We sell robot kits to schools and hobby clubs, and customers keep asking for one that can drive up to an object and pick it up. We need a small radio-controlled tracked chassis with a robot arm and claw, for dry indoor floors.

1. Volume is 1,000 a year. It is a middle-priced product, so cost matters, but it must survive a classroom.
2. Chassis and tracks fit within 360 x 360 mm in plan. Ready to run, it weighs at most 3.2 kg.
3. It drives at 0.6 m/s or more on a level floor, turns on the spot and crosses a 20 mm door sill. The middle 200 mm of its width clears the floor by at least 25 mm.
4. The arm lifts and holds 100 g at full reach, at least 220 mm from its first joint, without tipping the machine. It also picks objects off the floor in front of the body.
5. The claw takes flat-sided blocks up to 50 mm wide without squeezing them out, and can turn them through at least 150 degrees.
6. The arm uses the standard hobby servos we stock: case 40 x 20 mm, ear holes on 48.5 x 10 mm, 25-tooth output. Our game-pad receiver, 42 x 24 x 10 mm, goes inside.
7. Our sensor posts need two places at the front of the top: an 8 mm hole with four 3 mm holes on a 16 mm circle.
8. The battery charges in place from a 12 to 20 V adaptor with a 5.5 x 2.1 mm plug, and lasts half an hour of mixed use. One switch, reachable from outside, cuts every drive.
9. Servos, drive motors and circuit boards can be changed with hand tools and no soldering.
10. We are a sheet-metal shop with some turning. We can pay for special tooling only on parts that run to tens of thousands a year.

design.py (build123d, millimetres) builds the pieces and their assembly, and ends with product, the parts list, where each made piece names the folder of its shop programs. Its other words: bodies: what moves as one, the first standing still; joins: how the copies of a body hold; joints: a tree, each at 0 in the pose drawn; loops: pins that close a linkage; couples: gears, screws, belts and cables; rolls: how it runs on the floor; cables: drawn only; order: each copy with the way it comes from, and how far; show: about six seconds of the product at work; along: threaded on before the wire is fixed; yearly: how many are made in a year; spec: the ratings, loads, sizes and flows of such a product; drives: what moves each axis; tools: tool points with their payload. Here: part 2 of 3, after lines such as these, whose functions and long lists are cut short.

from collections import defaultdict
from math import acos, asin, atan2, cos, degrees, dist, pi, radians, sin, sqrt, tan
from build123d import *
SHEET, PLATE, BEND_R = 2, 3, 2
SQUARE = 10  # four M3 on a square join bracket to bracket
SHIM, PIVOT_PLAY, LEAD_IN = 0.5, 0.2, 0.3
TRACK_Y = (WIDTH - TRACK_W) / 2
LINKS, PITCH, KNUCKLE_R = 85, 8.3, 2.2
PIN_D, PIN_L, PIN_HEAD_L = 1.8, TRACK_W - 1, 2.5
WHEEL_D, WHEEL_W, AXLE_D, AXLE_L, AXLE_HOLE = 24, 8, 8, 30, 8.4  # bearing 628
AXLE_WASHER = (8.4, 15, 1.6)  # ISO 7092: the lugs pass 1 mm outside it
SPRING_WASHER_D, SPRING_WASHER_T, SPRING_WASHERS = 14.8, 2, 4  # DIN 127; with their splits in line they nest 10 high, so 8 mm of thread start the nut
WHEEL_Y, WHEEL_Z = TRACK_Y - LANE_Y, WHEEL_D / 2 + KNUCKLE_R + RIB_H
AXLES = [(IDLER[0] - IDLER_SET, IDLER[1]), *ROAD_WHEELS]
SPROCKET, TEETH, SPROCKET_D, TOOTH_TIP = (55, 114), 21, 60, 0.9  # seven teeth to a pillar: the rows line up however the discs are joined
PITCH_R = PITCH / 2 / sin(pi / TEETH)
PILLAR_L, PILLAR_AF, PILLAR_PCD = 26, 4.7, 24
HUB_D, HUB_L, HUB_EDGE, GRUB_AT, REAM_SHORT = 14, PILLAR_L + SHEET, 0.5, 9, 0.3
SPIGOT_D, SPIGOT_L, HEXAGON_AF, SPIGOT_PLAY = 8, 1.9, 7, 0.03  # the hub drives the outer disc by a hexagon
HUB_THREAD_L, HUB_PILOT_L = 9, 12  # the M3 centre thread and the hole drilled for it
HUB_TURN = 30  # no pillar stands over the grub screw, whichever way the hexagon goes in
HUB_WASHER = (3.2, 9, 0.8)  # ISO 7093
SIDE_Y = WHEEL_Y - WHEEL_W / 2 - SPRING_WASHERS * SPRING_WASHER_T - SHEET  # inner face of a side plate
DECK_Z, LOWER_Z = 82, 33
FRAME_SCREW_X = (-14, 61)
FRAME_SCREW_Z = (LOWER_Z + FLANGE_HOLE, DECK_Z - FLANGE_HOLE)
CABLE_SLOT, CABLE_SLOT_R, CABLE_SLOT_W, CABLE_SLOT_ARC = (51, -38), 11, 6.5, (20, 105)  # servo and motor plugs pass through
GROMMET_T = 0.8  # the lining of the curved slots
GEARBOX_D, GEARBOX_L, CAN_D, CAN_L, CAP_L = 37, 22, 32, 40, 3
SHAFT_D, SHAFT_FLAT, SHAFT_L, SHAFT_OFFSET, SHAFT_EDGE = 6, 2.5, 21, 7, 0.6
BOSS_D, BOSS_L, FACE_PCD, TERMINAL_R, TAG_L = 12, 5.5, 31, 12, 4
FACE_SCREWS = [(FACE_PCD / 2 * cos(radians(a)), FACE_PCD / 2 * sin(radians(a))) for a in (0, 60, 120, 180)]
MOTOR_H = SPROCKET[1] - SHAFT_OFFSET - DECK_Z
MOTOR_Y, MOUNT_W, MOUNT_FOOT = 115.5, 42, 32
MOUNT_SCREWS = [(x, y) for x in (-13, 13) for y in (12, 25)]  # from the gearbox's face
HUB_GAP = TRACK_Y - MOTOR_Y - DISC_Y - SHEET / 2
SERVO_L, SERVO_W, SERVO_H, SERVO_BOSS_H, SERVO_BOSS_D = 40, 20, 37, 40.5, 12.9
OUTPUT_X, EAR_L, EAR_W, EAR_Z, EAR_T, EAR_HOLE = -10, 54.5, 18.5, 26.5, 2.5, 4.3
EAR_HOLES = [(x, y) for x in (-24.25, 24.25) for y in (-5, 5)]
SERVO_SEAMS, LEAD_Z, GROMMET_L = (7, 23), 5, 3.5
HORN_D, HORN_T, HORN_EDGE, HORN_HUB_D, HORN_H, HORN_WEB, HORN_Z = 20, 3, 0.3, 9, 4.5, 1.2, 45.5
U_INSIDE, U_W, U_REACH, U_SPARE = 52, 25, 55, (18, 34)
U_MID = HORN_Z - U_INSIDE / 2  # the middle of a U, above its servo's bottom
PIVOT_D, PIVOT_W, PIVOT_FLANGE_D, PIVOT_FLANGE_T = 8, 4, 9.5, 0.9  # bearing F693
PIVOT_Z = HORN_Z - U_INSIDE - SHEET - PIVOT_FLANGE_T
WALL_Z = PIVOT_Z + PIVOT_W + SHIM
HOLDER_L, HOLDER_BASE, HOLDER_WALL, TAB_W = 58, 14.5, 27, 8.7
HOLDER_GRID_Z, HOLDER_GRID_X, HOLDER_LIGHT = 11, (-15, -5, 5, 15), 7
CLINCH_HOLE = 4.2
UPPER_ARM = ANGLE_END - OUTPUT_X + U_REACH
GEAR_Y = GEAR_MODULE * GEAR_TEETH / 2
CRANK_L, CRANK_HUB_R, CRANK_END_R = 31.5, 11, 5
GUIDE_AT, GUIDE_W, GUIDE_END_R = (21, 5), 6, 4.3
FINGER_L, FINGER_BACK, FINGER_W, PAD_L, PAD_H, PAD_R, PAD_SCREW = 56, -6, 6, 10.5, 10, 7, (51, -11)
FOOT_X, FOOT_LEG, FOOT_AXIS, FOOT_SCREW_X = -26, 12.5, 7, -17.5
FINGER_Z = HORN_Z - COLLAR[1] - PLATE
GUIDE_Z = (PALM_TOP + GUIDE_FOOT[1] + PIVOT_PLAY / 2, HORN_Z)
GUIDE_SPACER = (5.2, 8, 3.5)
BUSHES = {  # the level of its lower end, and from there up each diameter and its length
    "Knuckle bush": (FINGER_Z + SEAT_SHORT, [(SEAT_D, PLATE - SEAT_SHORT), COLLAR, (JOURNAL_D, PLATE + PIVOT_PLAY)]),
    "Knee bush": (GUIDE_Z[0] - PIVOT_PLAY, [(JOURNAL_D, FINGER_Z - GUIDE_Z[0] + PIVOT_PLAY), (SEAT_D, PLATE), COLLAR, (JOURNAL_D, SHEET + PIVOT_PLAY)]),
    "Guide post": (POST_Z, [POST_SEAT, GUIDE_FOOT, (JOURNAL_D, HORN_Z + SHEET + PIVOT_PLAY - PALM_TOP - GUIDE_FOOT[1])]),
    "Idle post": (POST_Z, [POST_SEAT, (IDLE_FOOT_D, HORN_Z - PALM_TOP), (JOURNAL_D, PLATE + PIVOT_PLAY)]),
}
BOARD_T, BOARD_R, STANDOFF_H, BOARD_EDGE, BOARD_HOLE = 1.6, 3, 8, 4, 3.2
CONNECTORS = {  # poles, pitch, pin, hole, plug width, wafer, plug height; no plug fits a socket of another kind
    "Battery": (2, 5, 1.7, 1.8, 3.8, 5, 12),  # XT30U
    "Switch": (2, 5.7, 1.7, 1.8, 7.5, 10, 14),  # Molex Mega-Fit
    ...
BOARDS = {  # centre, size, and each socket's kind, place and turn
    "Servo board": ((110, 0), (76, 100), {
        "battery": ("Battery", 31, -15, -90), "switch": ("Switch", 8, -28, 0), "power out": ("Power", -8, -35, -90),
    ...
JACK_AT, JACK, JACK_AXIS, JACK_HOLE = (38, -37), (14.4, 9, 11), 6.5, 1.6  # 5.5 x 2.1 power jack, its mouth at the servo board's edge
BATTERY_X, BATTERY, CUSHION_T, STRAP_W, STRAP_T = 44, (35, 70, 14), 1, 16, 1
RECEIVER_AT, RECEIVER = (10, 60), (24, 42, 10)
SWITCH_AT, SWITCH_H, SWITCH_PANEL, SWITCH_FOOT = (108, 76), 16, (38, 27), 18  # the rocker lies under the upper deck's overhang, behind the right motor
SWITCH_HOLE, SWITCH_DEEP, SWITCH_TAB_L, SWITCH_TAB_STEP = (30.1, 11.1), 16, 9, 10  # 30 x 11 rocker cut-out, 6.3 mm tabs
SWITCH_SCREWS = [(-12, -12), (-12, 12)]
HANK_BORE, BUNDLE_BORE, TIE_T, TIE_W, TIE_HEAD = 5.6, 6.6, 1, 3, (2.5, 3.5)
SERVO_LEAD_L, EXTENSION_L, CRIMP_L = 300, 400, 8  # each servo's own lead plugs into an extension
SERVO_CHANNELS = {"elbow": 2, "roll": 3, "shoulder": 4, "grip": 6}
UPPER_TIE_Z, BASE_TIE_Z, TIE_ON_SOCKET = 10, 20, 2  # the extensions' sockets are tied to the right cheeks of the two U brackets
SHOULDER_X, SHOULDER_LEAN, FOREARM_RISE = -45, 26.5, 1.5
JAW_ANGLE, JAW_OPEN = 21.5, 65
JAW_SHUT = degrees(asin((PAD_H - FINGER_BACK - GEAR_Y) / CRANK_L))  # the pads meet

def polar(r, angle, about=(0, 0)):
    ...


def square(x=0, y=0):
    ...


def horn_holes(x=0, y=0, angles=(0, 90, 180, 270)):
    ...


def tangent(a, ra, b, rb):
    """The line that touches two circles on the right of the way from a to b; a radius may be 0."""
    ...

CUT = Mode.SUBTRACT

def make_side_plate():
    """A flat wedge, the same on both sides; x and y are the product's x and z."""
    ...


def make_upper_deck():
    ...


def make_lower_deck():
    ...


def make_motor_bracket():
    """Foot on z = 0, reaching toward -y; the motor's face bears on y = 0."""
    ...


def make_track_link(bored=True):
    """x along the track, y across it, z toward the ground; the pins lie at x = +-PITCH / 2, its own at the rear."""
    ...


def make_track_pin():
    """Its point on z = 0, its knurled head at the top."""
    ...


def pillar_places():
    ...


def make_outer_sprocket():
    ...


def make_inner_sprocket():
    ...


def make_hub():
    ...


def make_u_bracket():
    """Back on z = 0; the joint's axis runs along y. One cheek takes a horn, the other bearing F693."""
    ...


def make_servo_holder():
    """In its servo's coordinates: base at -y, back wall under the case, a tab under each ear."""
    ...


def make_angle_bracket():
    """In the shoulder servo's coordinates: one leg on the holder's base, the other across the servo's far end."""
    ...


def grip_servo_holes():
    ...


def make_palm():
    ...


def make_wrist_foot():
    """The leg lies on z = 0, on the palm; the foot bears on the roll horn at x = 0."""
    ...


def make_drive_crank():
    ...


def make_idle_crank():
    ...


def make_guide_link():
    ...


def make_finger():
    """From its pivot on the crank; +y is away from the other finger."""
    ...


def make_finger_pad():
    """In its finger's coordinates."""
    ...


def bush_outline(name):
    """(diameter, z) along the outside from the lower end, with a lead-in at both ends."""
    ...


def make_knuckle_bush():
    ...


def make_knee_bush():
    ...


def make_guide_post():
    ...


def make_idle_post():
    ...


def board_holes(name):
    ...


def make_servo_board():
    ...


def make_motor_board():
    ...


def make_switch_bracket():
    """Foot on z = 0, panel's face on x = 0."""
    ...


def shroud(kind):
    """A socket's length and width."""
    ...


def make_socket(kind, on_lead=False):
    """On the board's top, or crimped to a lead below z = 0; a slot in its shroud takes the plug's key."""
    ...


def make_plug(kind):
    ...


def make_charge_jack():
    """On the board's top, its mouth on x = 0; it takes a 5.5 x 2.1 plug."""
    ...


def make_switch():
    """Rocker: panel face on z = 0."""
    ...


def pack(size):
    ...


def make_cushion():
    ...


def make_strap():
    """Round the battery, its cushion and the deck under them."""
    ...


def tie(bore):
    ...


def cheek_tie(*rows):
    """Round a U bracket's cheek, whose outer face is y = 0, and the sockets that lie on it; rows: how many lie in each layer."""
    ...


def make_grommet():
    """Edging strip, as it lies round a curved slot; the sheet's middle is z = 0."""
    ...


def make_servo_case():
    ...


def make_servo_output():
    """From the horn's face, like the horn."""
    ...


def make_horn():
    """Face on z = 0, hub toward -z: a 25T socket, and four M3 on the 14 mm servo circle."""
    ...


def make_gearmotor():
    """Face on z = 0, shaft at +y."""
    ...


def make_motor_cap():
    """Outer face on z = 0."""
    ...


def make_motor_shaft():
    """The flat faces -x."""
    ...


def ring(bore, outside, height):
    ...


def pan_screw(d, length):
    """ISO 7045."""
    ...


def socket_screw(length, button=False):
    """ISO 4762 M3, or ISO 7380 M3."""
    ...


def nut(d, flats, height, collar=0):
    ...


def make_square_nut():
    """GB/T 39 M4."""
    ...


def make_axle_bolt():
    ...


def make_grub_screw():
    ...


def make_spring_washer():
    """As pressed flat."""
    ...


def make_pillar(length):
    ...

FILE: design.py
def make_clinch_nut():
    with BuildPart() as p:
        add(ring(3, 6.3, 1.5))
        with Locations((0, 0, -0.9)):
            add(ring(3, CLINCH_HOLE, 0.9))
    return p.part


def outer_ring(inner, outside, width, flange=None):
    """A bearing's outer ring with its balls and shields."""
    with BuildPart() as p:
        add(ring(inner + 0.1, outside, width))
        chamfer(p.edges().filter_by(GeomType.CIRCLE).group_by(SortBy.RADIUS)[-1], 0.02 * outside)
        if flange:
            add(ring(inner + 0.1, *flange))
        for z in (0, width):
            with Locations((0, 0, z)):
                Cylinder(0.44 * outside + 0.1, 0.1 * width, mode=CUT)
    return p.part


# ---------------------------------------------------------------- where the track lies
def pin_line():
    """The line that the pins follow when the robot drives ahead: from the sprocket down the top run, round the wheels and up the back.
    Gives a function from the distance along it to the point (x, z), and the heading of the top run."""
    reach = WHEEL_D / 2 + KNUCKLE_R
    circles = [(SPROCKET, PITCH_R), (AXLES[0], reach), (AXLES[1], reach), (AXLES[-1], reach)]
    runs = [tangent(*a, *b) for a, b in zip(circles, circles[1:] + circles[:1])]
    headings = [heading(*run) for run in runs]
    turns = [(b - a) % 360 for a, b in zip(headings, headings[1:] + headings[:1])]

    def point(s):
        while True:
            for run, way, turn, (centre, r) in zip(runs, headings, turns, circles[1:] + circles[:1]):
                if s <= dist(*run):
                    return polar(s, way, run[0])
                s -= dist(*run)
                if s <= r * radians(turn):
                    return polar(r, way - 90 + degrees(s / r), centre)
                s -= r * radians(turn)

    return point, headings[0]


def heading(a, b):
    return degrees(atan2(b[1] - a[1], b[0] - a[0]))


def track_pins(travel=0):
    """The pin centres round one track, a pitch apart, once the first has gone so far from the top of the sprocket."""
    pins, s = [PIN_LINE(travel)], travel
    while len(pins) < LINKS:
        s += PITCH
        while (short := PITCH - dist(PIN_LINE(s), pins[-1])) > 1e-6:
            s += short
        pins.append(PIN_LINE(s))
    return pins


def track_bends(travel=0):
    """The angle at each pin, from the link behind it to the link ahead."""
    pins = track_pins(travel)
    ways = [heading(a, b) for a, b in zip(pins, pins[1:] + pins[:1])]
    return [(ways[k] - ways[k - 1] + 180) % 360 - 180 for k in range(LINKS)]


# ---------------------------------------------------------------- where every copy stands
PLACES, SETS, BODIES, PLACE_OF = defaultdict(list), defaultdict(list), defaultdict(list), {}
FLIP = Rot(180, 0, 0)


def put(piece, body, batch, *places):
    """Books copies of a piece on a body, under the name of the batch that is fitted together."""
    names = []
    for place in places:
        PLACES[piece].append(place)
        names.append(f"{piece}-{len(PLACES[piece])}")
        PLACE_OF[names[-1]] = place
    SETS[batch] += names
    BODIES[body] += names
    return names


def frame(origin, x, z):
    return Plane(origin, x, z).location


def at(place, x=0, y=0, z=0):
    """A point of a frame, in the product's coordinates."""
    return [round(v, 4) for v in (place * Pos(x, y, z)).position]


def along(place, x=0, y=0, z=0):
    """A direction of a frame, in the product's coordinates."""
    return [round(v, 6) for v in (place * Pos(x, y, z)).position - place.position]


def bolt(screw, nut_piece, body, batch, face, holes, grip):
    """Screws whose heads bear on z = 0 of face, with nuts grip below it."""
    put(screw, body, batch + " screws", *[face * Pos(x, y) for x, y in holes])
    put(nut_piece, body, batch + " nuts", *[face * Pos(x, y, -grip) * FLIP for x, y in holes])


SIDES = {"left": -1, "right": 1}
PIN_LINE, TOP_RUN = pin_line()
PINS, FIRST_SEAT = track_pins(), (TOP_RUN - 90) % 360


def outward(side, x, y, z):
    """A frame on one side of the chassis: z outward, y up."""
    return frame((x, side * y, z), (-side, 0, 0), (0, side, 0))


put("Lower deck", "chassis", "lower deck", Pos(0, 0, LOWER_Z))
put("Upper deck", "chassis", "upper deck", Pos(0, 0, DECK_Z) * FLIP)
put("Grommet", "chassis", "grommets", *[turn * Pos(*CABLE_SLOT, side * (SHEET / 2 - DECK_Z)) for side, turn in ((1, FLIP), (-1, Pos()))])
for name, side in SIDES.items():
    put("Side plate", "chassis", f"{name} plate", frame((0, side * (SIDE_Y + SHEET / 2) + SHEET / 2, 0), (1, 0, 0), (0, -1, 0)))
    for x in FRAME_SCREW_X:
        for level, z in zip(("lower", "upper"), FRAME_SCREW_Z):
            put("Socket screw M3x6", "chassis", f"{name} {level} frame screws", outward(side, x, SIDE_Y + SHEET, z))
            put("Clinch nut", "chassis", f"{name} {level} frame nuts", outward(side, x, SIDE_Y - SHEET, z) * FLIP)

    for k, (x, z) in enumerate(AXLES):
        axle, wheel = outward(side, x, SIDE_Y + SHEET, z), f"{name} wheel {k}"
        stack = SPRING_WASHERS * SPRING_WASHER_T
        for n in range(SPRING_WASHERS):
            put("Spring washer", "chassis", f"{wheel} spring {n}", axle * Pos(0, 0, n * SPRING_WASHER_T))
        put("Wheel inner ring", "chassis", wheel, axle * Pos(0, 0, stack))
        put("Wheel outer ring", wheel, wheel, axle * Pos(0, 0, stack))
        put("Washer M8", "chassis", f"{wheel} washer", axle * Pos(0, 0, stack + WHEEL_W))
        put("Axle bolt", "chassis", f"{wheel} bolt", axle * Pos(0, 0, stack + WHEEL_W + AXLE_WASHER[2]))
        put("Nut M8", "chassis", f"{name} axle nuts", axle * Pos(0, 0, -SHEET) * FLIP)

    mount = frame((SPROCKET[0], side * MOTOR_Y, DECK_Z), (side, 0, 0), (0, 0, 1))
    put("Motor bracket", "chassis", "motor brackets", mount)
    bolt("Screw M3x10", "Lock nut M3", "chassis", "motor bracket", mount * Pos(0, 0, SHEET), [(x, -y) for x, y in MOUNT_SCREWS], 2 * SHEET)
    motor = outward(side, SPROCKET[0], MOTOR_Y, DECK_Z + MOTOR_H)
    drive = frame((SPROCKET[0], side * MOTOR_Y, SPROCKET[1]), (cos(radians(FIRST_SEAT)), 0, sin(radians(FIRST_SEAT))), (0, side, 0))
    drive *= Rot(0, 0, -side * 360 / TEETH * round((180 - FIRST_SEAT) * TEETH / 360))
    sprocket, inner = f"{name} sprocket", drive * Pos(0, 0, HUB_GAP)
    hub = inner * Rot(0, 0, HUB_TURN)
    put("Gearmotor", "chassis", f"{name} motor", motor)
    put("Motor end cap", "chassis", f"{name} motor", motor * Pos(0, 0, -GEARBOX_L - CAN_L - CAP_L))
    put("Motor shaft", sprocket, f"{name} motor", hub * Pos(0, 0, -HUB_GAP))
    put("Button screw M3x6", "chassis", f"{name} motor screws", *[motor * Pos(x, y, SHEET) for x, y in FACE_SCREWS])
    put("Hub", sprocket, f"{name} hub", hub)
    put("Grub screw", sprocket, f"{name} grub screw", hub * Pos(-SHAFT_FLAT - 5, 0, GRUB_AT) * Rot(0, -90, 0))
    put("Inner sprocket", sprocket, f"{name} inner disc", inner)
    put("Pillar", sprocket, f"{name} pillars", *[inner * Pos(x, y, SHEET) for x, y in pillar_places()])
    put("Button screw M3x6", sprocket, f"{name} inner screws", *[inner * Pos(x, y) * FLIP for x, y in pillar_places()])
    put("Outer sprocket", sprocket, f"{name} outer disc", inner * Pos(0, 0, HUB_L))
    put("Socket screw M3x8", sprocket, f"{name} outer screws", *[inner * Pos(x, y, HUB_L + SHEET) for x, y in pillar_places()])
    put("Brass washer", sprocket, f"{name} hub washer", inner * Pos(0, 0, HUB_L + SHEET))
    put("Socket screw M3x8", sprocket, f"{name} hub screw", inner * Pos(0, 0, HUB_L + SHEET + HUB_WASHER[2]))

    for k, (a, b) in enumerate(zip(PINS, PINS[1:] + PINS[:1])):  # each link is a body, with the pin that is pressed into it; its barrels trail
        dx, dz = b[0] - a[0], b[1] - a[1]
        put("Track link", f"{name} link {k}", f"{name} links", frame(((a[0] + b[0]) / 2, side * TRACK_Y, (a[1] + b[1]) / 2), (-dx, 0, -dz), (dz, 0, -dx)))
        put("Track pin", f"{name} link {k}", f"{name} pins", outward(side, b[0], TRACK_Y - PIN_L / 2, b[1]))

# The arm's frames. A servo's frame is that of its case.
UPWARD = Vector(-sin(radians(SHOULDER_LEAN)), 0, cos(radians(SHOULDER_LEAN)))
FORWARD = Vector(-cos(radians(FOREARM_RISE)), 0, sin(radians(FOREARM_RISE)))
SHOULDER = Vector(SHOULDER_X, 0, DECK_Z + U_REACH)
ELBOW = SHOULDER + UPWARD * UPPER_ARM
SHOULDER_SERVO = frame(SHOULDER, UPWARD, (0, -1, 0)) * Pos(-OUTPUT_X, 0, -U_MID)
ELBOW_SERVO = frame(ELBOW, FORWARD, (0, -1, 0)) * Pos(-OUTPUT_X, 0, -U_MID)
CROSSING = ELBOW_SERVO * frame((HOLDER_GRID_X[2], -HOLDER_BASE, HOLDER_GRID_Z), (1, 0, 0), (0, -1, 0))
ROLL_SERVO = CROSSING * frame((-HOLDER_GRID_Z, 0, HOLDER_BASE), (0, -1, 0), (1, 0, 0)) * Pos(HOLDER_GRID_X[2], 0, 0)
ROLL_HORN = ROLL_SERVO * Pos(OUTPUT_X, 0, HORN_Z)
FOOT = ROLL_HORN * frame((FOOT_AXIS + SHEET, 0, 0), (0, 0, 1), (-1, 0, 0))
CLAW = FOOT * Pos(-FOOT_X, 0, -SERVO_H - SHEET)
GRIP_SERVO = CLAW * Pos(0, OUTPUT_X - GEAR_Y) * Rot(0, 0, -90)
BASE_U = Pos(SHOULDER_X, 0, DECK_Z)
UPPER_U = frame(ELBOW - UPWARD * U_REACH, UPWARD.cross(Vector(0, -1, 0)), UPWARD)


def put_servo(name, case, case_body, horn, horn_body):
    put("Servo", case_body, f"{name} servo", case)
    put("Servo output", horn_body, f"{name} servo", horn)
    put("Horn", horn_body, f"{name} horn", horn)
    put("Screw M3x6", horn_body, f"{name} centre screw", horn)


def put_holder(name, servo, body, turn=0):
    put("Servo holder", body, f"{name} holder", servo * Rot(0, 0, turn))
    bolt("Screw M4x8", "Square nut M4", body, f"{name} ear", servo * Pos(0, 0, EAR_Z + EAR_T), EAR_HOLES, EAR_T + SHEET)  # the case keeps the nuts from turning


def put_pitch_joint(name, servo, body, u, u_body):
    horn = u * frame((0, -U_INSIDE / 2, U_REACH), (1, 0, 0), (0, -1, 0))
    pivot = servo * Pos(OUTPUT_X, 0, PIVOT_Z)
    put("U bracket", u_body, f"{name} U", u)
    put_holder(name, servo, body)
    put_servo(name, servo, body, horn, u_body)
    put("Screw M3x5", u_body, f"{name} horn screws", *[horn * Pos(x, y, SHEET) for x, y in horn_holes()])
    put("Clinch nut", body, f"{name} clinch nut", servo * Pos(OUTPUT_X, 0, WALL_Z + SHEET))
    put("Shim", body, f"{name} shim", pivot * Pos(0, 0, PIVOT_W))
    put("Pivot inner ring", body, f"{name} bearing", pivot)
    put("Pivot outer ring", u_body, f"{name} bearing", pivot)
    put("Screw M3x8", body, f"{name} pivot screw", pivot * FLIP)


put_pitch_joint("shoulder", SHOULDER_SERVO, "upper arm", BASE_U, "chassis")
bolt("Screw M3x10", "Lock nut M3", "chassis", "base", BASE_U * Pos(0, 0, SHEET), square(), 2 * SHEET)
put("Angle bracket", "upper arm", "angle", SHOULDER_SERVO)
bolt("Screw M3x10", "Lock nut M3", "upper arm", "angle", SHOULDER_SERVO * frame((HOLDER_GRID_X[-1], SHEET - HOLDER_BASE, HOLDER_GRID_Z), (1, 0, 0), (0, 1, 0)), square(), 2 * SHEET)
bolt("Screw M3x10", "Lock nut M3", "upper arm", "upper U", UPPER_U * Pos(0, 0, -SHEET) * FLIP, square(), 2 * SHEET)  # the tips point away from the servo
put_pitch_joint("elbow", ELBOW_SERVO, "forearm", UPPER_U, "upper arm")
# A servo lies close over both head and nut, so these screws take four turns of their nuts
bolt("Screw M3x6", "Nut M3", "forearm", "crossing", CROSSING * Pos(0, 0, SHEET), square(), 2 * SHEET)
put_holder("roll", ROLL_SERVO, "forearm", 180)
put_servo("roll", ROLL_SERVO, "forearm", ROLL_HORN, "hand")

put("Wrist foot", "hand", "foot", FOOT)
put("Screw M3x5", "hand", "roll horn screws", *[ROLL_HORN * Pos(x, y, SHEET) for x, y in horn_holes(angles=(90, 180, 270))])
put("Palm", "hand", "palm", CLAW * Pos(0, 0, SERVO_H))
bolt("Screw M3x10", "Lock nut M3", "hand", "foot", CLAW * Pos(FOOT_SCREW_X, 0, SERVO_H + 2 * SHEET), [(0, -SQUARE / 2), (0, SQUARE / 2)], 2 * SHEET)
bolt("Screw M3x16", "Nut M3", "hand", "grip ear", CLAW * Pos(0, 0, SERVO_H + SHEET), grip_servo_holes(), SERVO_H + SHEET - EAR_Z + SHIM)
put("Washer M3", "hand", "grip ear washers", *[CLAW * Pos(x, y, EAR_Z) * FLIP for x, y in grip_servo_holes()])
put("Spacer 8", "hand", "grip ear spacers", *[CLAW * Pos(x, y, EAR_Z + EAR_T) for x, y in grip_servo_holes()])


def put_pivot(piece, body, batch, place, screw, under):
    """A bush or post, clamped by its screw and a lock nut that bears at the level under; what turns on it keeps its end play."""
    level, top = BUSHES[piece][0], BUSHES[piece][0] + bush_outline(piece)[-1][1]
    put(piece, body, batch, place * Pos(0, 0, level))
    bolt(screw, "Lock nut M3", body, batch, place * Pos(0, 0, top), [(0, 0)], top - under)


JAWS = {"drive": -1, "idle": 1}
for name, side in JAWS.items():
    gear = CLAW * Pos(0, side * GEAR_Y) * Rot(0, 0, side * JAW_ANGLE)
    knuckle = gear * Pos(CRANK_L, 0) * Rot(0, 0, -side * JAW_ANGLE)
    guide = CLAW * Pos(GUIDE_AT[0], side * GUIDE_AT[1]) * Rot(0, 0, side * JAW_ANGLE)
    finger = f"{name} finger"

    def layer(place, z, thickness, turned):
        return place * (Pos(0, 0, z + thickness) * FLIP if turned else Pos(0, 0, z))

    put(f"{name.title()} crank", f"{name} crank", f"{name} crank", layer(gear, HORN_Z, PLATE, side > 0))
    put("Finger", finger, finger, layer(knuckle, FINGER_Z, PLATE, side < 0))
    for level, z in (("lower", FINGER_Z - SHEET), ("upper", FINGER_Z + PLATE)):
        put("Finger pad", finger, f"{name} {level} pad", layer(knuckle, z, SHEET, side < 0))
    bolt("Screw M3x10", "Nut M3", finger, f"{name} pad", knuckle * Pos(0, 0, FINGER_Z + PLATE + SHEET), [(PAD_SCREW[0], side * PAD_SCREW[1])], PLATE + 2 * SHEET)
    for level, z in zip(("lower", "upper"), GUIDE_Z):
        put("Guide link", f"{name} {level} link", f"{name} {level} link", guide * Pos(0, 0, z))
    put_pivot("Knuckle bush", finger, f"{name} knuckle", knuckle, "Screw M3x12", FINGER_Z)
    put_pivot("Knee bush", finger, f"{name} knee", guide * Pos(CRANK_L, 0), "Screw M3x14", BUSHES["Knee bush"][0])
    put_pivot("Guide post", "hand", f"{name} guide", guide, "Screw M3x16", SERVO_H)
    put("Guide spacer", "hand", f"{name} guide spacer", guide * Pos(0, 0, (sum(GUIDE_Z) + SHEET - GUIDE_SPACER[2]) / 2))
    if side < 0:
        put_servo("grip", GRIP_SERVO, "hand", gear * Pos(0, 0, HORN_Z), "drive crank")
        put("Screw M3x6", "drive crank", "grip horn screws", *[gear * Pos(x, y, HORN_Z + PLATE) for x, y in horn_holes(angles=(0, 180))])
    else:
        put_pivot("Idle post", "hand", "idle gear", gear, "Screw M3x20", SERVO_H)


FLOOR = Pos(0, 0, LOWER_Z + SHEET)
SOCKETS, REAR_PLUGS = {}, ("Battery", "Servo", "Motor")
for name, (centre, _, sockets) in BOARDS.items():
    under = FLOOR * Pos(*centre, STANDOFF_H)
    put("Standoff", "chassis", f"{name} standoffs", *[under * Pos(x, y, -STANDOFF_H) for x, y in board_holes(name)])
    put(name, "chassis", name, under)
    put("Screw M3x5", "chassis", f"{name} screws", *[under * Pos(x, y, BOARD_T) for x, y in board_holes(name)])
    put("Screw M3x6", "chassis", "standoff screws", *[under * Pos(x, y, -STANDOFF_H - SHEET) * FLIP for x, y in board_holes(name)])
    for use, (kind, x, y, turn) in sockets.items():
        SOCKETS[use] = kind, under * Pos(x, y, BOARD_T) * Rot(0, 0, turn)
        SETS[f"{name} sockets"] += put(f"{kind} socket", "chassis", f"{use} socket", SOCKETS[use][1])
        if kind != "Servo" or use in (f"channel {k}" for k in SERVO_CHANNELS.values()):
            plug = "Extension plug" if kind == "Servo" else f"{kind} plug"
            SETS["rear plugs" if kind in REAR_PLUGS else "inner plugs"] += put(plug, "chassis", f"{use} plug", SOCKETS[use][1])
put("Charge jack", "chassis", "Servo board sockets", PLACES["Servo board"][0] * Pos(*JACK_AT, BOARD_T))
PACK = FLOOR * Pos(BATTERY_X, 0)
SWITCH = FLOOR * frame((*SWITCH_AT, SWITCH_H), (0, 1, 0), (1, 0, 0))
put("Switch bracket", "chassis", "switch bracket", FLOOR * Pos(*SWITCH_AT))
bolt("Screw M3x8", "Nut M3", "chassis", "switch bracket", FLOOR * Pos(*SWITCH_AT, SHEET), SWITCH_SCREWS, 2 * SHEET)
put("Switch", "chassis", "switch", SWITCH)
put("Cushion", "chassis", "cushion", PACK)
put("Battery", "chassis", "battery", PACK * Pos(0, 0, CUSHION_T))
put("Strap", "chassis", "strap", PACK)
put("Receiver", "chassis", "receiver", FLOOR * Pos(*RECEIVER_AT))

SOCKET_L, SOCKET_W = shroud("Servo")
CHEEK_TIES = {"Arm tie": {"elbow": (-0.5, 0), "roll": (0.5, 0), "grip": (0, 1)}, "Base tie": {"shoulder": (0, 0)}}  # each socket's place in its layer, and its layer
for piece, body, u, level in (("Arm tie", "upper arm", UPPER_U, UPPER_TIE_Z), ("Base tie", "chassis", BASE_U, BASE_TIE_Z)):
    cheek = u * Pos(0, U_INSIDE / 2 + SHEET, level)
    put(piece, body, "cheek ties", cheek)
    for name, (column, row) in CHEEK_TIES[piece].items():
        place = cheek * Pos(column * SOCKET_L, (row + 0.5) * SOCKET_W, TIE_ON_SOCKET) * Rot(0, 0, 180)
        SOCKETS[f"{name} lead"] = "Servo", place
        put("Extension socket", body, f"{name} lead socket", place)
        put("Servo plug", body, f"{name} lead plug", place)

# ---------------------------------------------------------------- the leads
X, Y, Z = Vector(1, 0, 0), Vector(0, 1, 0), Vector(0, 0, 1)
RED, WHITE, DARK = "#b8323f plastic", "white plastic", "black plastic"
WIRE_D, WIRE_STEP, LEAD_BEND, HANK_W, HANK_SPLAY = 1.2, 1.25, 18, 5.3, 26


def run(body, flat, *points):
    """Corners of a lead on one body; flat is the way in which its wires lie side by side."""
    return [(body, Vector(*p), flat) for p in points]


def wires(corners, colours, d=WIRE_D, ends=(WIRE_STEP, WIRE_STEP), flat_lead=False):
    """Wires side by side along a path with rounded corners; ends: their spacing at the first and the last point; a flat lead closes up between them."""
    legs = [b[1] - a[1] for a, b in zip(corners, corners[1:])]
    ways, points = [leg.normalized() for leg in legs], []
    for k, (body, p, flat) in enumerate(corners):
        if 0 < k < len(legs):
            room = min(legs[i].length * (0.9 if i in (0, len(legs) - 1) else 0.5) for i in (k - 1, k))
            cut = min(LEAD_BEND * tan(radians(ways[k - 1].get_angle(ways[k])) / 2), room)
            marks = [(p - ways[k - 1] * cut, ways[k - 1], corners[k - 1][2]), (p + ways[k] * cut, ways[k], flat)]
        else:
            marks = [(p, ways[min(k, len(legs) - 1)], flat)]
        for q, way, across in marks:
            if k == len(legs) or not points or (q - points[-1][1]).length > 3:
                points.append((body, q, way, (across - way * across.dot(way)).normalized()))
    steps = [ends[0], *[WIRE_STEP if flat_lead else max(d + 0.05, min(ends))] * (len(points) - 2), ends[1]]
    return [{"d": d, "finish": colour,
             "through": [[body, [round(v, 2) for v in q + across * gap * (n - (len(colours) - 1) / 2)], [round(v, 3) for v in way]]
                         for (body, q, way, across), gap in zip(points, steps)]} for n, colour in enumerate(colours)]


def hank(body, centre, way, flat, long, short=0):
    """Spare lead, folded and tied; it comes in along way and goes back beside itself. With short it is a bow: two loops ahead of the tie and one behind."""
    centre, way = Vector(*centre), Vector(*way).normalized()
    put("Bundle tie" if short else "Cable tie", body, f"{body} ties", frame(centre, flat, way))
    inner, outer = 0.7, 2
    half = [(-9, inner), (4, inner), (long, HANK_W)]
    if short:
        loop = [polar(HANK_W, HANK_SPLAY + turn, polar(long, HANK_SPLAY)) for turn in (90, -90)]
        half = [(-11, HANK_W + 1), (-4, outer), (4, outer), *loop, (4, inner), (-4, inner), (-short, HANK_W)]
    return run(body, flat, *[centre + way * a + way.cross(flat) * b for a, b in half + [(a, -b) for a, b in half[::-1]]])


def from_servo(body, servo, straight):
    return run(body, Vector(*along(servo, y=1)), *[at(servo, -SERVO_L / 2 - GROMMET_L - out, 0, LEAD_Z) for out in (0, straight)])


def wire_row(use):
    """The way in which a connector's wires lie, from the first to the last. A servo lead ends with its white signal wire, on the keyed pole 1."""
    kind, place = SOCKETS[use]
    return Vector(*along(place, x=-1 if kind == "Servo" else 1))


def to_plug(use, rise=9, body="chassis"):
    kind, place = SOCKETS[use]
    top = sum(CONNECTORS[kind][5:])
    return run(body, wire_row(use), at(place, z=top + rise), at(place, z=top))


def from_socket(name, body, straight):
    place = SOCKETS[f"{name} lead"][1]
    return run(body, wire_row(f"{name} lead"), *[at(place, z=-CRIMP_L - out) for out in (0, straight)])


def behind_arm(up, back, y=14.5):
    return SHOULDER + UPWARD * up + Y.cross(UPWARD) * back + Y * y


SLOT_Y, LAYER = -CABLE_SLOT[1] - CABLE_SLOT_R + 0.3, 1.5
BUNDLE_X, BUNDLE_Z = CABLE_SLOT[0] - LAYER / 2, DECK_Z - SHEET - GROMMET_T - TIE_W
# A tie round the four extensions comes up against the grommet when they are pulled, and so spares their plugs
put("Bundle tie", "chassis", "chassis ties", Pos(BUNDLE_X, SLOT_Y, BUNDLE_Z) * Rot(0, 0, 180))


def down_to_board(name, layer, spare):
    """An extension's way over the deck, through the curved slot, round a spare loop and on to its channel; the extensions lie in layers."""
    step, plug = layer * LAYER, [p for _, p, _ in to_plug(f"channel {SERVO_CHANNELS[name]}", 8 + layer * LAYER)]
    x, out, back = BUNDLE_X - 1.5 * LAYER + step, BUNDLE_Z - 7 - step, BUNDLE_Z - 25 + step
    loop = [(x, DECK_Z + 4.5 + step), (x, out), (x - spare, out), (x - spare, back), (x + 8, back)]
    return run("chassis", Y, *[(a, SLOT_Y, z) for a, z in loop], (84, SLOT_Y - 12, 65 + 2 * step)) + run("chassis", X, *plug)


def past_the_shoulder(name, layer):
    """From the upper arm's right cheek, in a bow behind the shoulder."""
    step = layer * LAYER
    return from_socket(name, "upper arm", 30) + run("chassis", Y, (SHOULDER_X + 30 + 2 * step, 37, DECK_Z + 56 + 3 * step), (SHOULDER_X + 30 + 2 * step, SLOT_Y + 3, DECK_Z + 2 + step))


SERVO_LEADS = [  # each takes up SERVO_LEAD_L
    from_servo("forearm", ELBOW_SERVO, 14) + run("upper arm", Y, (-66, 14.5, 210)) + hank("upper arm", (-101, 14.5, 177), (-3, 0, -2.5), Y, 26, 17)
    + run("upper arm", Y, behind_arm(77, -19, 16), behind_arm(94, -19, 33)) + to_plug("elbow lead", 16, "upper arm"),
    from_servo("forearm", ROLL_SERVO, 25) + hank("upper arm", (-74, -37, 219), (1, 0, -2), -Y, 17, 16)
    + run("upper arm", -Y, (-72, -37, 240), (-61, -34, 236)) + run("upper arm", -Z, behind_arm(85, 17, -20), behind_arm(88, 17, 33)) + to_plug("roll lead", 13, "upper arm"),
    from_servo("hand", GRIP_SERVO, 22) + hank("hand", (-167, 46.5, 210), (1, 0, -2.6), Y, 34)
    + run("hand", Y, (-186, 46.5, 204), (-186, 53, 244)) + run("forearm", Y, (-125, 50, 240), (-98, 38, 238)) + to_plug("grip lead", 18, "upper arm"),
    from_servo("upper arm", SHOULDER_SERVO, 18) + run("chassis", Y, (-30, 14.5, 96), (-18, 12, 88)) + hank("chassis", (16, 5, DECK_Z + 4.5), (3, -1, 0), Z, 18, 16)
    + run("chassis", Z, (-6, 22, 90)) + run("chassis", X, (-30, 36, 104), (-32, 33, 131)) + to_plug("shoulder lead", 11),
]
EXTENSIONS = [  # each takes up EXTENSION_L
    from_socket("shoulder", "chassis", 11) + run("chassis", Y, (SHOULDER_X + 14, 34, DECK_Z + 2), (SHOULDER_X + 36, SLOT_Y + 3, DECK_Z + 2)) + down_to_board("shoulder", 0, 87),
    *(past_the_shoulder(name, layer) + down_to_board(name, layer, spare) for name, layer, spare in (("elbow", 1, 49), ("grip", 2, 46), ("roll", 3, 45))),
]


def motor_leads(name, side):
    """Two wires from the tags on the end cap, through the curved slot, to the motor board."""
    tag_y, plug = MOTOR_Y - GEARBOX_L - CAN_L - CAP_L - TAG_L, to_plug(f"{name} motor", 18)
    cables = []
    for colour, level, angle, pole in ((RED, 1, 52, -1), (DARK, -1, 32, 1)):
        x, y = polar(CABLE_SLOT_R, angle, CABLE_SLOT)
        z, shift = DECK_Z + MOTOR_H + level * TERMINAL_R, plug[0][2] * pole * CONNECTORS["Motor"][1] / 2
        cables += wires(run("chassis", X, (SPROCKET[0], side * tag_y, z), *[(x, -side * y, height) for height in (z, DECK_Z + 3, plug[0][1].Z + level)], *[p + shift for _, p, _ in plug]), [colour], 1.4)
    return cables


def patch(a, b, colours, d, rise=11):
    """A lead from plug to plug."""
    pitch = CONNECTORS[SOCKETS[a][0]][1]
    return wires(to_plug(a, rise)[::-1] + to_plug(b, rise), colours, d, (pitch, pitch))


# Rails. Battery, 7.4 V (8.4 full), 26 A. At most 16 A flow through its XT30 (20 A), a 20 A fuse, the Mega-Fit (23 A) and the main switch (20 A), which is the stop and cuts every drive.
#   Two servo rails, 7.2 V and 5 A each, from current-limited step-down converters: channels 2 and 3 feed elbow and wrist roll, 4 and 6 shoulder and grip (2.5 A peak each), by extension and three-wire lead (3 A).
#   Channel 6 has a shunt: when the jaws meet an object, the controller draws its command back until the servo takes 0.4 A (0.26 N m, 4 N a jaw, 3 W). Behind that stands a 1.1 A resettable fuse, which a stall trips.
#   Motor rail, 7.4 V, 6 A peak: by the power lead (10 A) to the motor board, whose two DRV8874 bridges feed the gear motors by two wires each, limit them to 3 A and report their current.
#   Logic, 3.3 V, 0.1 A: the AVR32DA28, the receiver by its six-core lead, and the bridges' inputs by the ten-core signal lead. The controller stops a jammed track, and warns of a low pack.
#   Charging: an adaptor of 12 to 20 V, 1 A goes into the jack at the rear. A resettable fuse, a blocking diode, a suppressor and a damping capacitor lead to an LTC4002 charger, which gives 1 A up to 8.4 V and then stops.
#   It reaches the pack ahead of the switch through a 2 A resettable fuse; the pack's own board balances it and reads its thermistor. A reversed plug draws nothing, and the jack is dead without one.
# Each servo reads its own potentiometer. There are no brakes, other encoders or fans.
MAIN_WIRE_D, TAB_END, SERVO_PITCH = 2.4, -SWITCH_DEEP - SWITCH_TAB_L, CONNECTORS["Servo"][1]

CABLES = [
    *(wire for lead in SERVO_LEADS for wire in wires(lead, [DARK, RED, WHITE], ends=(WIRE_STEP, SERVO_PITCH))),
    *(wire for lead in EXTENSIONS for wire in wires(lead, [DARK, RED, WHITE], ends=(SERVO_PITCH, SERVO_PITCH), flat_lead=True)),
    *(wire for name, side in SIDES.items() for wire in motor_leads(name, side)),
    *wires(run("chassis", X, *[at(PACK, 0, -BATTERY[1] / 2 - out, CUSHION_T + BATTERY[2] / 2) for out in (0, 16)]) + run("chassis", -Y, (54, -48, 62), (68, -10, 61), (88, -6, 61), (116, -12, 67))
           + to_plug("battery", 10), [DARK, RED], MAIN_WIRE_D, (MAIN_WIRE_D, CONNECTORS["Battery"][1])),
    *wires(run("chassis", Y, at(SWITCH, z=TAB_END), at(SWITCH, z=TAB_END - 18)) + run("chassis", Y, (SWITCH_AT[0] + TAB_END - 18, SWITCH_AT[1], 76)) + run("chassis", X, (118, 60, 77)) + to_plug("switch", 8.5),
           [RED, RED], MAIN_WIRE_D, (SWITCH_TAB_STEP, CONNECTORS["Switch"][1])),
    *patch("power out", "power in", [RED, DARK], 1.8, 7),
    *patch("signal out", "signal in", ["grey plastic"], 4, 14),
    *wires(run("chassis", Y, *[at(FLOOR, *RECEIVER_AT, RECEIVER[2] + up) for up in (0, 24)]) + to_plug("receiver", 17), ["grey plastic"], 3.5),
]


def copies(piece, shape):
    return [place * shape for place in PLACES[piece]]


if __name__ == "__main__":
    assembly = Compound(children=[
        *copies("Lower deck", make_lower_deck()),  # Lower deck
        *copies("Upper deck", make_upper_deck()),  # Upper deck
        *copies("Side plate", make_side_plate()),  # Side plate
        *copies("Motor bracket", make_motor_bracket()),  # Motor bracket
        *copies("Hub", make_hub()),  # Hub
        *copies("Inner sprocket", make_inner_sprocket()),  # Inner sprocket
        *copies("Outer sprocket", make_outer_sprocket()),  # Outer sprocket
        *copies("Track link", make_track_link()),  # Track link
        *copies("Track pin", make_track_pin()),  # Track pin
        *copies("U bracket", make_u_bracket()),  # U bracket
        *copies("Servo holder", make_servo_holder()),  # Servo holder
        *copies("Angle bracket", make_angle_bracket()),  # Angle bracket
        *copies("Wrist foot", make_wrist_foot()),  # Wrist foot
        *copies("Palm", make_palm()),  # Palm
        *copies("Drive crank", make_drive_crank()),  # Drive crank
        *copies("Idle crank", make_idle_crank()),  # Idle crank
        *copies("Guide link", make_guide_link()),  # Guide link
        *copies("Finger", make_finger()),  # Finger
        *copies("Finger pad", make_finger_pad()),  # Finger pad
        *copies("Knuckle bush", make_knuckle_bush()),  # Knuckle bush
        *copies("Knee bush", make_knee_bush()),  # Knee bush
        *copies("Guide post", make_guide_post()),  # Guide post
        *copies("Idle post", make_idle_post()),  # Idle post
        *copies("Horn", make_horn()),  # Horn
        *copies("Servo", make_servo_case()),  # Servo
        *copies("Servo output", make_servo_output()),  # Servo output
        *copies("Gearmotor", make_gearmotor()),  # Gearmotor
        *copies("Motor end cap", make_motor_cap()),  # Motor end cap
        *copies("Motor shaft", make_motor_shaft()),  # Motor shaft
        *copies("Wheel inner ring", ring(AXLE_D, 14, WHEEL_W)),  # Wheel inner ring
        *copies("Wheel outer ring", outer_ring(14, WHEEL_D, WHEEL_W)),  # Wheel outer ring
        *copies("Pivot inner ring", ring(3, 4.4, PIVOT_W)),  # Pivot inner ring
        *copies("Pivot outer ring", outer_ring(4.4, PIVOT_D, PIVOT_W, (PIVOT_FLANGE_D, PIVOT_FLANGE_T))),  # Pivot outer ring
        *copies("Axle bolt", make_axle_bolt()),  # Axle bolt
        *copies("Washer M8", ring(*AXLE_WASHER)),  # Washer M8
        *copies("Spring washer", make_spring_washer()),  # Spring washer
        *copies("Nut M8", nut(8, 13, 6.8)),  # Nut M8
        *copies("Pillar", make_pillar(PILLAR_L)),  # Pillar
        *copies("Grub screw", make_grub_screw()),  # Grub screw
        *copies("Brass washer", ring(*HUB_WASHER)),  # Brass washer
        *copies("Washer M3", ring(3.2, 7, SHIM)),  # Washer M3
        *copies("Shim", ring(3.1, 6, SHIM)),  # Shim
        *copies("Guide spacer", ring(*GUIDE_SPACER)),  # Guide spacer
        *copies("Spacer 8", ring(3.2, 6, 8)),  # Spacer 8
        *copies("Socket screw M3x6", socket_screw(6)),  # Socket screw M3x6
        *copies("Socket screw M3x8", socket_screw(8)),  # Socket screw M3x8
        *copies("Button screw M3x6", socket_screw(6, button=True)),  # Button screw M3x6
        *copies("Screw M3x5", pan_screw(3, 5)),  # Screw M3x5
        *copies("Screw M3x6", pan_screw(3, 6)),  # Screw M3x6
        *copies("Screw M3x8", pan_screw(3, 8)),  # Screw M3x8
        *copies("Screw M3x10", pan_screw(3, 10)),  # Screw M3x10
        *copies("Screw M3x12", pan_screw(3, 12)),  # Screw M3x12
        *copies("Screw M3x14", pan_screw(3, 14)),  # Screw M3x14
        *copies("Screw M3x16", pan_screw(3, 16)),  # Screw M3x16
        *copies("Screw M3x20", pan_screw(3, 20)),  # Screw M3x20
        *copies("Screw M4x8", pan_screw(4, 8)),  # Screw M4x8
        *copies("Nut M3", nut(3, 5.5, 2.4)),  # Nut M3
        *copies("Lock nut M3", nut(3, 5.5, 2.4, 1.6)),  # Lock nut M3
        *copies("Square nut M4", make_square_nut()),  # Square nut M4
        *copies("Clinch nut", make_clinch_nut()),  # Clinch nut
        *copies("Standoff", make_pillar(STANDOFF_H)),  # Standoff
        *copies("Servo board", make_servo_board()),  # Servo board
        *copies("Motor board", make_motor_board()),  # Motor board
        *copies("Battery socket", make_socket("Battery")),  # Battery socket
        *copies("Switch socket", make_socket("Switch")),  # Switch socket
        *copies("Power socket", make_socket("Power")),  # Power socket
        *copies("Motor socket", make_socket("Motor")),  # Motor socket
        *copies("Receiver socket", make_socket("Receiver")),  # Receiver socket
        *copies("Signal socket", make_socket("Signal")),  # Signal socket
        *copies("Servo socket", make_socket("Servo")),  # Servo socket
        *copies("Battery plug", make_plug("Battery")),  # Battery plug
        *copies("Switch plug", make_plug("Switch")),  # Switch plug
        *copies("Power plug", make_plug("Power")),  # Power plug
        *copies("Motor plug", make_plug("Motor")),  # Motor plug
        *copies("Receiver plug", make_plug("Receiver")),  # Receiver plug
        *copies("Signal plug", make_plug("Signal")),  # Signal plug
        *copies("Servo plug", make_plug("Servo")),  # Servo plug
        *copies("Extension socket", make_socket("Servo", on_lead=True)),  # Extension socket
        *copies("Extension plug", make_plug("Servo")),  # Extension plug
        *copies("Charge jack", make_charge_jack()),  # Charge jack
        *copies("Switch bracket", make_switch_bracket()),  # Switch bracket
        *copies("Switch", make_switch()),  # Switch
        *copies("Cushion", make_cushion()),  # Cushion
        *copies("Battery", pack(BATTERY)),  # Battery
        *copies("Strap", make_strap()),  # Strap
        *copies("Receiver", pack(RECEIVER)),  # Receiver
        *copies("Cable tie", tie(HANK_BORE)),  # Cable tie
        *copies("Bundle tie", tie(BUNDLE_BORE)),  # Bundle tie
        *copies("Arm tie", cheek_tie(2, 1)),  # Arm tie
        *copies("Base tie", cheek_tie(1)),  # Base tie
        *copies("Grommet", make_grommet()),  # Grommet
    ])

# ---------------------------------------------------------------- the product
ALUMINIUM, BLACK, BRIGHT = "aluminium 5052-H32", "#25272c anodised", "aluminium"
SERVO_UNIT = f"LD-1501MG digital servo 7.4 V 17 kg cm, metal gears, {SERVO_LEAD_L} mm lead"
MOTOR_UNIT = "37 mm spur gear motor 7.4 V 255 rpm 1:18, 0.7 A rated, 3 A stall"


def made(name, material, finish, **more):
    return {name: {"folder": name.lower().replace(" ", "_"), "material": material, "finish": finish, **more}}


def tapped(d, a, b):
    return {"male": False, "d": d, "pitch": {3: 0.5, 4: 0.7}[d], "from": list(a), "to": list(b)}


def unit(bought, material, finish, grams, **more):
    return {"bought": bought, "material": material, "finish": finish, "grams": grams, **more}


PIECES = {
    **{k: v for name in ("Lower deck", "Upper deck", "Side plate", "Motor bracket", "Inner sprocket", "Outer sprocket", "U bracket", "Servo holder", "Angle bracket", "Switch bracket")
       for k, v in made(name, ALUMINIUM, BLACK).items()},
    **{k: v for name in ("Wrist foot", "Palm", "Drive crank", "Idle crank", "Guide link", "Finger", "Finger pad") for k, v in made(name, ALUMINIUM, BRIGHT).items()},
    **made("Hub", "brass C360", "brass", threads=[tapped(3, (0, 0, HUB_L + SPIGOT_L), (0, 0, HUB_L + SPIGOT_L - HUB_THREAD_L)), tapped(4, (-HUB_D / 2, 0, GRUB_AT), (-SHAFT_D / 2, 0, GRUB_AT))]),
    **{k: v for name in BUSHES for k, v in made(name, "brass C360", "brass").items()},
    **made("Track link", "PA6-GF30", "#1e1f23 plastic"),
    **made("Track pin", "stainless steel 304", "blackened steel"),
    **{k: v for name in BOARDS for k, v in made(name, "FR4", "green plastic").items()},
    "Battery": unit("lithium polymer pack 2S 7.4 V 1300 mAh 20C with balancing protection board and thermistor", "PVC", "black plastic", 72),
    "Cushion": unit("self-adhesive foam pad 35 x 70 x 1", "foam", "black foam", 0.3),
    "Strap": unit("hook-and-loop battery strap 16 x 150", "fabric", "black fabric", 2),
    "Receiver": unit("2.4 GHz game-pad receiver 3.3 V, on adhesive foam tape", "ABS", "black plastic", 9),
    **{name: unit("cable tie 3 x 60", "PA6", "black plastic", 0.1) for name in ("Cable tie", "Bundle tie")},
    **{name: unit("cable tie 3 x 100", "PA6", "black plastic", 0.3) for name in CHEEK_TIES},
    "Grommet": unit("grommet edging strip for 2 mm sheet, cut to 60", "rubber EPDM", "black rubber", 0.3),
    "Battery socket": unit("XT30UPB-M board connector 20 A", "PA6", "yellow plastic", 1),
    "Battery plug": unit("XT30U-F plug 20 A", "PA6", "yellow plastic", 1.1),
    "Switch socket": unit("Molex Mega-Fit header 76829-0002 23 A", "PA6", "black plastic", 2.5),
    "Switch plug": unit("Molex Mega-Fit plug, 2 poles, 23 A", "PA6", "black plastic", 2.5),
    "Power socket": unit("JST VH header B2P-VH 10 A", "PA6", "white plastic", 0.6),
    "Power plug": unit("JST VH plug VHR-2N 10 A", "PA6", "white plastic", 0.9),
    **{f"{kind} socket": unit(f"JST XH header B{CONNECTORS[kind][0]}B-XH 3 A", "PA6", "white plastic", CONNECTORS[kind][0] / 10) for kind in ("Motor", "Receiver", "Signal")},
    **{f"{kind} plug": unit(f"JST XH plug XHP-{CONNECTORS[kind][0]} 3 A", "PA6", "white plastic", CONNECTORS[kind][0] / 10) for kind in ("Motor", "Receiver", "Signal")},
    "Servo socket": unit("shrouded, keyed header 1x3 2.54 mm 3 A", "PA6", "black plastic", 0.5),
    "Servo plug": unit("servo plug 3-pin 2.54 mm 3 A, with key rib", "PA6", "black plastic", 0.4),
    **{f"Extension {end}": unit(f"{end} end of a servo extension lead {EXTENSION_L} mm, 3 x 22 AWG, 3 A, keyed", "PA6", "black plastic", 3) for end in ("socket", "plug")},
    "Charge jack": unit("DC power jack PJ-102AH 5.5 x 2.1, 5 A", "PA6", "black plastic", 1.5),
    "Switch": unit("rocker switch 20 A 14 V DC, for a 30 x 11 cut-out", "PA6", "black plastic", 7),
    "Horn": unit("25T aluminium disc servo horn 20 mm, four M3 on a 14 mm circle", "aluminium 6061-T6", BRIGHT, 2.3, threads=[tapped(3, (x, y, 0), (x, y, -HORN_T)) for x, y in horn_holes()]),
    "Servo": unit(SERVO_UNIT, "PA6-GF30", "#1c1d20 plastic", 58),
    "Servo output": unit(SERVO_UNIT, "brass", "brass", 2, threads=[tapped(3, (0, 0, -HORN_WEB), (0, 0, -8))]),
    "Gearmotor": unit(MOTOR_UNIT, "steel", "zinc steel", 158, threads=[tapped(3, (*polar(FACE_PCD / 2, a), 0), (*polar(FACE_PCD / 2, a), -6)) for a in range(0, 360, 60)]),
    "Motor end cap": unit(MOTOR_UNIT, "PA6", "#e9e8d6 plastic", 4),
    "Motor shaft": unit(MOTOR_UNIT, "steel", "steel", 6),
    "Wheel inner ring": unit("ball bearing 628-ZZ 8x24x8", "steel", "steel", 5),
    "Wheel outer ring": unit("ball bearing 628-ZZ 8x24x8", "steel", "steel", 12),
    "Pivot inner ring": unit("flanged ball bearing F693-ZZ 3x8x4", "steel", "steel", 0.2),
    "Pivot outer ring": unit("flanged ball bearing F693-ZZ 3x8x4", "steel", "steel", 0.7),
    "Spring washer": unit("spring washer DIN 127 B8", "steel", "blackened steel", 1.6),
    "Pillar": unit(f"hexagon pillar M3x{PILLAR_L}, tapped through", "brass", "brass", 2.5, threads=[tapped(3, (0, 0, 0), (0, 0, PILLAR_L))]),
    "Standoff": unit(f"hexagon pillar M3x{STANDOFF_H}, tapped through", "brass", "brass", 0.8, threads=[tapped(3, (0, 0, 0), (0, 0, STANDOFF_H))]),
    "Shim": unit("shim washer DIN 988 3x6x0.5", "steel", "steel", 0.1),
    "Spacer 8": unit("nylon spacer 3.2x6x8", "PA6", "white plastic", 0.2),
    "Guide spacer": unit("nylon spacer 5.2x8x3.5", "PA6", "white plastic", 0.1),
    "Axle bolt": {"bought": f"ISO4017 M8x{AXLE_L}", "finish": "zinc steel"},
    "Washer M8": unit("small washer ISO 7092 M8", "steel", "zinc steel", 1.5),
    "Brass washer": unit("large washer ISO 7093 M3", "brass", "brass", 0.4),
    **{f"Socket screw M3x{n}": {"bought": f"ISO4762 M3x{n}", "finish": "zinc steel"} for n in (6, 8)},
    "Square nut M4": unit("square nut GB/T 39 M4", "steel", "zinc steel", 0.9, threads=[tapped(4, (0, 0, 0), (0, 0, 3.2))]),
    **{name: {"bought": standard} for name, standard in {
        "Washer M3": "ISO7089 M3", "Nut M8": "ISO4032 M8", "Grub screw": "ISO4026 M4x5",
        "Button screw M3x6": "ISO7380 M3x6", "Screw M4x8": "ISO7045 M4x8",
        **{f"Screw M3x{n}": f"ISO7045 M3x{n}" for n in (5, 6, 8, 10, 12, 14, 16, 20)},
        "Nut M3": "ISO4032 M3", "Lock nut M3": "ISO10511 M3", "Clinch nut": "CLINCH M3"}.items()},
}

ACROSS, ABOVE, BELOW = [0, -1, 0], [0, 0, 1], [0, 0, -1]


def hinge(name, on, moves, point, axis, **more):
    return {"name": name, "type": "hinge", "on": on, "moves": moves, "at": list(point), "axis": list(axis), **more}


def one(batch):
    return SETS[batch][0]


def step(batch, way, travel=20):
    return {"put": SETS.get(batch, ["@" + batch]), "from": list(way), "travel": travel}


def fit(batch, travel=20, way=1):
    """A batch that comes in along its own z."""
    return step(batch, along(PLACE_OF[one(batch)], z=way), travel)


def fasten(batch, nut_path=None):
    nuts = {"put": SETS[batch + " nuts"], "path": nut_path} if nut_path else fit(batch + " nuts", 12)
    return [fit(batch + " screws"), nuts]


def group(name, *steps):
    return {"group": name, "steps": list(steps)}


def start(batch):
    return {"put": SETS[batch]}


def servo_steps(name, servo, holder):
    """A servo slides into its holder from the open side, and so do the ear nuts."""
    return [step(f"{name} servo", along(holder, y=1), 30), *fasten(f"{name} ear", [along(servo, z=-5), along(holder, y=30)]),
            fit(f"{name} horn")]


def pitch_steps(name):
    """Bearing and shim ride in on their screw."""
    inward = along(PLACE_OF[one(f"{name} bearing")], z=1)
    return [group(f"{name} pivot", start(f"{name} pivot screw"), step(f"{name} bearing", inward), step(f"{name} shim", inward)),
            step(f"{name} pivot", [-v for v in inward]), fit(f"{name} horn screws"), fit(f"{name} centre screw")]


def side_steps(name, side):
    out, steps = [0, side, 0], []
    for k in range(len(AXLES)):
        wheel = f"{name} wheel {k}"
        parts = [f"{wheel} washer", wheel, *(f"{wheel} spring {n}" for n in reversed(range(SPRING_WASHERS)))]
        steps += [group(f"{wheel} axle", start(f"{wheel} bolt"), *(step(part, [0, -side, 0], 40) for part in parts)), step(f"{wheel} axle", out)]
    return [*steps, fit(f"{name} axle nuts", 12), step(f"{name} motor", [0, -side, 0], 30), fit(f"{name} motor screws"),
            group(f"{name} sprocket wheel", start(f"{name} inner disc"), fit(f"{name} pillars"), fit(f"{name} inner screws"), fit(f"{name} hub", 30),
                  *(fit(f"{name} {part}") for part in ("outer disc", "outer screws", "hub washer", "hub screw"))),
            step(f"{name} sprocket wheel", out, 30), fit(f"{name} grub screw", 30),
            *({"put": [link], "from": along(PLACE_OF[link], z=1), "travel": 15} for link in SETS[f"{name} links"]), fit(f"{name} pins", 45)]


def jaw_steps(name):
    """Each layer drops over a journal that already stands."""
    up, down = along(CLAW, z=1), along(CLAW, z=-1)
    jaw = group(f"{name} jaw", start(f"{name} finger"), fit(f"{name} knuckle"), fit(f"{name} knee"),
                step(f"{name} lower pad", down), step(f"{name} upper pad", up), *fasten(f"{name} pad"))
    return [jaw, *(step(f"{name} {part}", up) for part in ("lower link", "guide spacer", "jaw", "upper link")), *fasten(f"{name} guide"), *fasten(f"{name} knee")]


# Every screw without a lock nut is set with threadlocker.
# For service the rear plugs are pulled; a board is freed by the screws under its standoffs, and comes out to the rear on its inner leads.
ORDER = [
    start("lower deck"), *(fit(f"{name} lower frame nuts") for name in SIDES),
    *(s for name in BOARDS for s in (group(f"{name} set", start(name), step(f"{name} sockets", ABOVE), step(f"{name} standoffs", BELOW), fit(f"{name} screws")),
                                     step(f"{name} set", ABOVE))), fit("standoff screws"),
    fit("switch bracket"), *fasten("switch bracket"), fit("switch", 35), fit("receiver"), fit("cushion"), fit("battery"),
    {"put": SETS["strap"], "in_place": "tied"}, step("inner plugs", ABOVE),
    *(s for name, side in SIDES.items() for s in (step(f"{name} plate", [0, side, 0]), fit(f"{name} lower frame screws"))),
    group("top", start("upper deck"), {"put": SETS["grommets"], "in_place": "wound"}, *(fit(f"{name} upper frame nuts") for name in SIDES),
          step("motor brackets", ABOVE), *fasten("motor bracket"), step("shoulder U", ABOVE), *fasten("base")),
    step("top", ABOVE, 60), *(fit(f"{name} upper frame screws") for name in SIDES),
    *(s for name, side in SIDES.items() for s in side_steps(name, side)),
    group("upper arm", start("angle"), fit("elbow U"), *fasten("upper U"),
          group("shoulder seat", start("shoulder holder"), fit("shoulder clinch nut", 40)), step("shoulder seat", along(SHOULDER_SERVO, y=1), 40), *fasten("angle"),
          *servo_steps("shoulder", SHOULDER_SERVO, SHOULDER_SERVO)),
    step("upper arm", ABOVE, 50), *pitch_steps("shoulder"),
    group("forearm", start("elbow holder"), fit("elbow clinch nut", 40), step("roll holder", along(ELBOW_SERVO, y=-1)), *fasten("crossing"),
          *servo_steps("elbow", ELBOW_SERVO, ELBOW_SERVO), *servo_steps("roll", ROLL_SERVO, ROLL_SERVO * Rot(0, 0, 180)),
          step("foot", FORWARD), fit("roll horn screws"), fit("roll centre screw")),
    step("forearm", UPWARD, 50), *pitch_steps("elbow"),
    group("posts", start("palm"), fit("idle gear"), *(fit(f"{name} guide") for name in JAWS)),
    group("claw", start("grip servo"), fit("grip ear spacers"), step("posts", along(CLAW, z=1)), fit("grip ear washers", 12), *fasten("grip ear"), fit("grip horn"), fit("grip centre screw"),
          *jaw_steps("drive"), *jaw_steps("idle"), fit("drive crank"), fit("grip horn screws"), *fasten("drive knuckle"),
          fit("idle crank", way=-1), *fasten("idle gear"), *fasten("idle knuckle")),
    step("claw", FORWARD, 40), *fasten("foot"),
    *(step(f"{name} lead socket", [0, 1, 0]) for name in SERVO_CHANNELS), {"put": SETS["cheek ties"], "in_place": "tied"},
    *(fit(f"{name} lead plug", 12) for name in SERVO_CHANNELS),
    # The extensions go down through the curved slots and out at the rear, where the bundle is tied and drawn back before they are plugged in
    {"put": [tie for body in ("chassis", "upper arm", "hand") for tie in SETS[f"{body} ties"]], "in_place": "tied"},
    {"put": SETS["rear plugs"], "path": [[0, 0, 9], [30, 0, 0]]},
]

CLAW_AXIS = along(CLAW, z=1)
CLOSING_PIN, LINK_BEND, BENDS = LINKS // 2, (-20, 40), track_bends()


def pin_place(side, k):
    return [round(v, 4) for v in (PINS[k][0], side * TRACK_Y, PINS[k][1])]


def track_joints(name, side):
    """A track is a closed chain. The sprocket feeds its first link down the top run as a pinion does a rack, and the others hinge on from it both ways to the closing pin."""
    dx, dz = polar(1, TOP_RUN)
    joints = [{"name": f"{name} track", "type": "slide", "on": "chassis", "moves": f"{name} link 0", "at": pin_place(side, 0), "axis": [dx, 0, dz]}]
    for k in [*range(1, CLOSING_PIN), 0, *range(LINKS - 1, CLOSING_PIN, -1)]:
        way = 1 if 0 < k < CLOSING_PIN else -1
        pair = [f"{name} link {(k - 1) % LINKS}", f"{name} link {k}"][::way]
        joints.append(hinge(f"{name} pin {k}", *pair, pin_place(side, k), [0, -way, 0], range=[round(bend - BENDS[k], 1) for bend in LINK_BEND], limp=True))
    return joints


JOINTS = [
    *(hinge(f"{name} drive", "chassis", f"{name} sprocket", (SPROCKET[0], side * TRACK_Y, SPROCKET[1]), ACROSS) for name, side in SIDES.items()),
    # The wheels are idlers, which the tracks turn
    *(hinge(f"{name} wheel {k}", "chassis", f"{name} wheel {k}", (x, side * WHEEL_Y, z), ACROSS) for name, side in SIDES.items() for k, (x, z) in enumerate(AXLES)),
    *(joint for name, side in SIDES.items() for joint in track_joints(name, side)),
    hinge("shoulder", "chassis", "upper arm", SHOULDER, ACROSS, range=[-90 - SHOULDER_LEAN, 90 - SHOULDER_LEAN]),
    hinge("elbow", "upper arm", "forearm", ELBOW, ACROSS, range=[-90, 90]),
    hinge("wrist roll", "forearm", "hand", at(ROLL_HORN), FORWARD, range=[-90, 90]),
    # The grip servo can turn 180 degrees; the controller keeps it between shut and 55 mm open
    hinge("grip", "hand", "drive crank", at(CLAW, 0, -GEAR_Y, HORN_Z), along(CLAW, z=-1), range=[JAW_SHUT - JAW_ANGLE, JAW_OPEN - JAW_ANGLE]),
    hinge("idle gear", "hand", "idle crank", at(CLAW, 0, GEAR_Y, HORN_Z), CLAW_AXIS),
    *(hinge(f"{name} knuckle", f"{name} crank", f"{name} finger", at(PLACE_OF[one(f"{name} knuckle")]), CLAW_AXIS) for name in JAWS),
    *(hinge(f"{name} {level} link", "hand", f"{name} {level} link", at(PLACE_OF[one(f"{name} {level} link")], z=SHEET / 2), CLAW_AXIS)
      for name in JAWS for level in ("lower", "upper")),
]


def driving(links, seconds, parts=3):
    steps, last = [], dict.fromkeys(range(LINKS), 0)
    for n in range(1, links * parts + 1):
        travel = n * PITCH / parts
        bends = {k: round(bend - BENDS[k], 3) + 0 for k, bend in enumerate(track_bends(travel)) if k != CLOSING_PIN}
        side = {"drive": round(travel / TRACK_FEED, 3), **{f"wheel {k}": round(degrees(2 * travel / WHEEL_D)) for k in range(len(AXLES))},
                **{f"pin {k}": bend for k, bend in bends.items() if bend != last[k]}}
        steps.append({"move": {"roll": round(travel, 2), **{f"{name} {joint}": value for name in SIDES for joint, value in side.items()}},
                      "seconds": round(seconds / links / parts, 3), "steady": True})
        last = bends
    return steps


TRACK_FEED = TEETH * PITCH / 360  # mm a degree
SERVO_RATING = {"rated": 0.8, "peak": 1.62, "speed": 365}  # at the rails' 7.2 V; under 7.6 V they follow the pack, and stall falls to 1.4 as it runs down
product = {
    "name": "TK-400 crawler with a four-servo arm",
    "yearly": 1000,
    "pieces": PIECES,
    "bodies": {body: names for body, names in BODIES.items()},
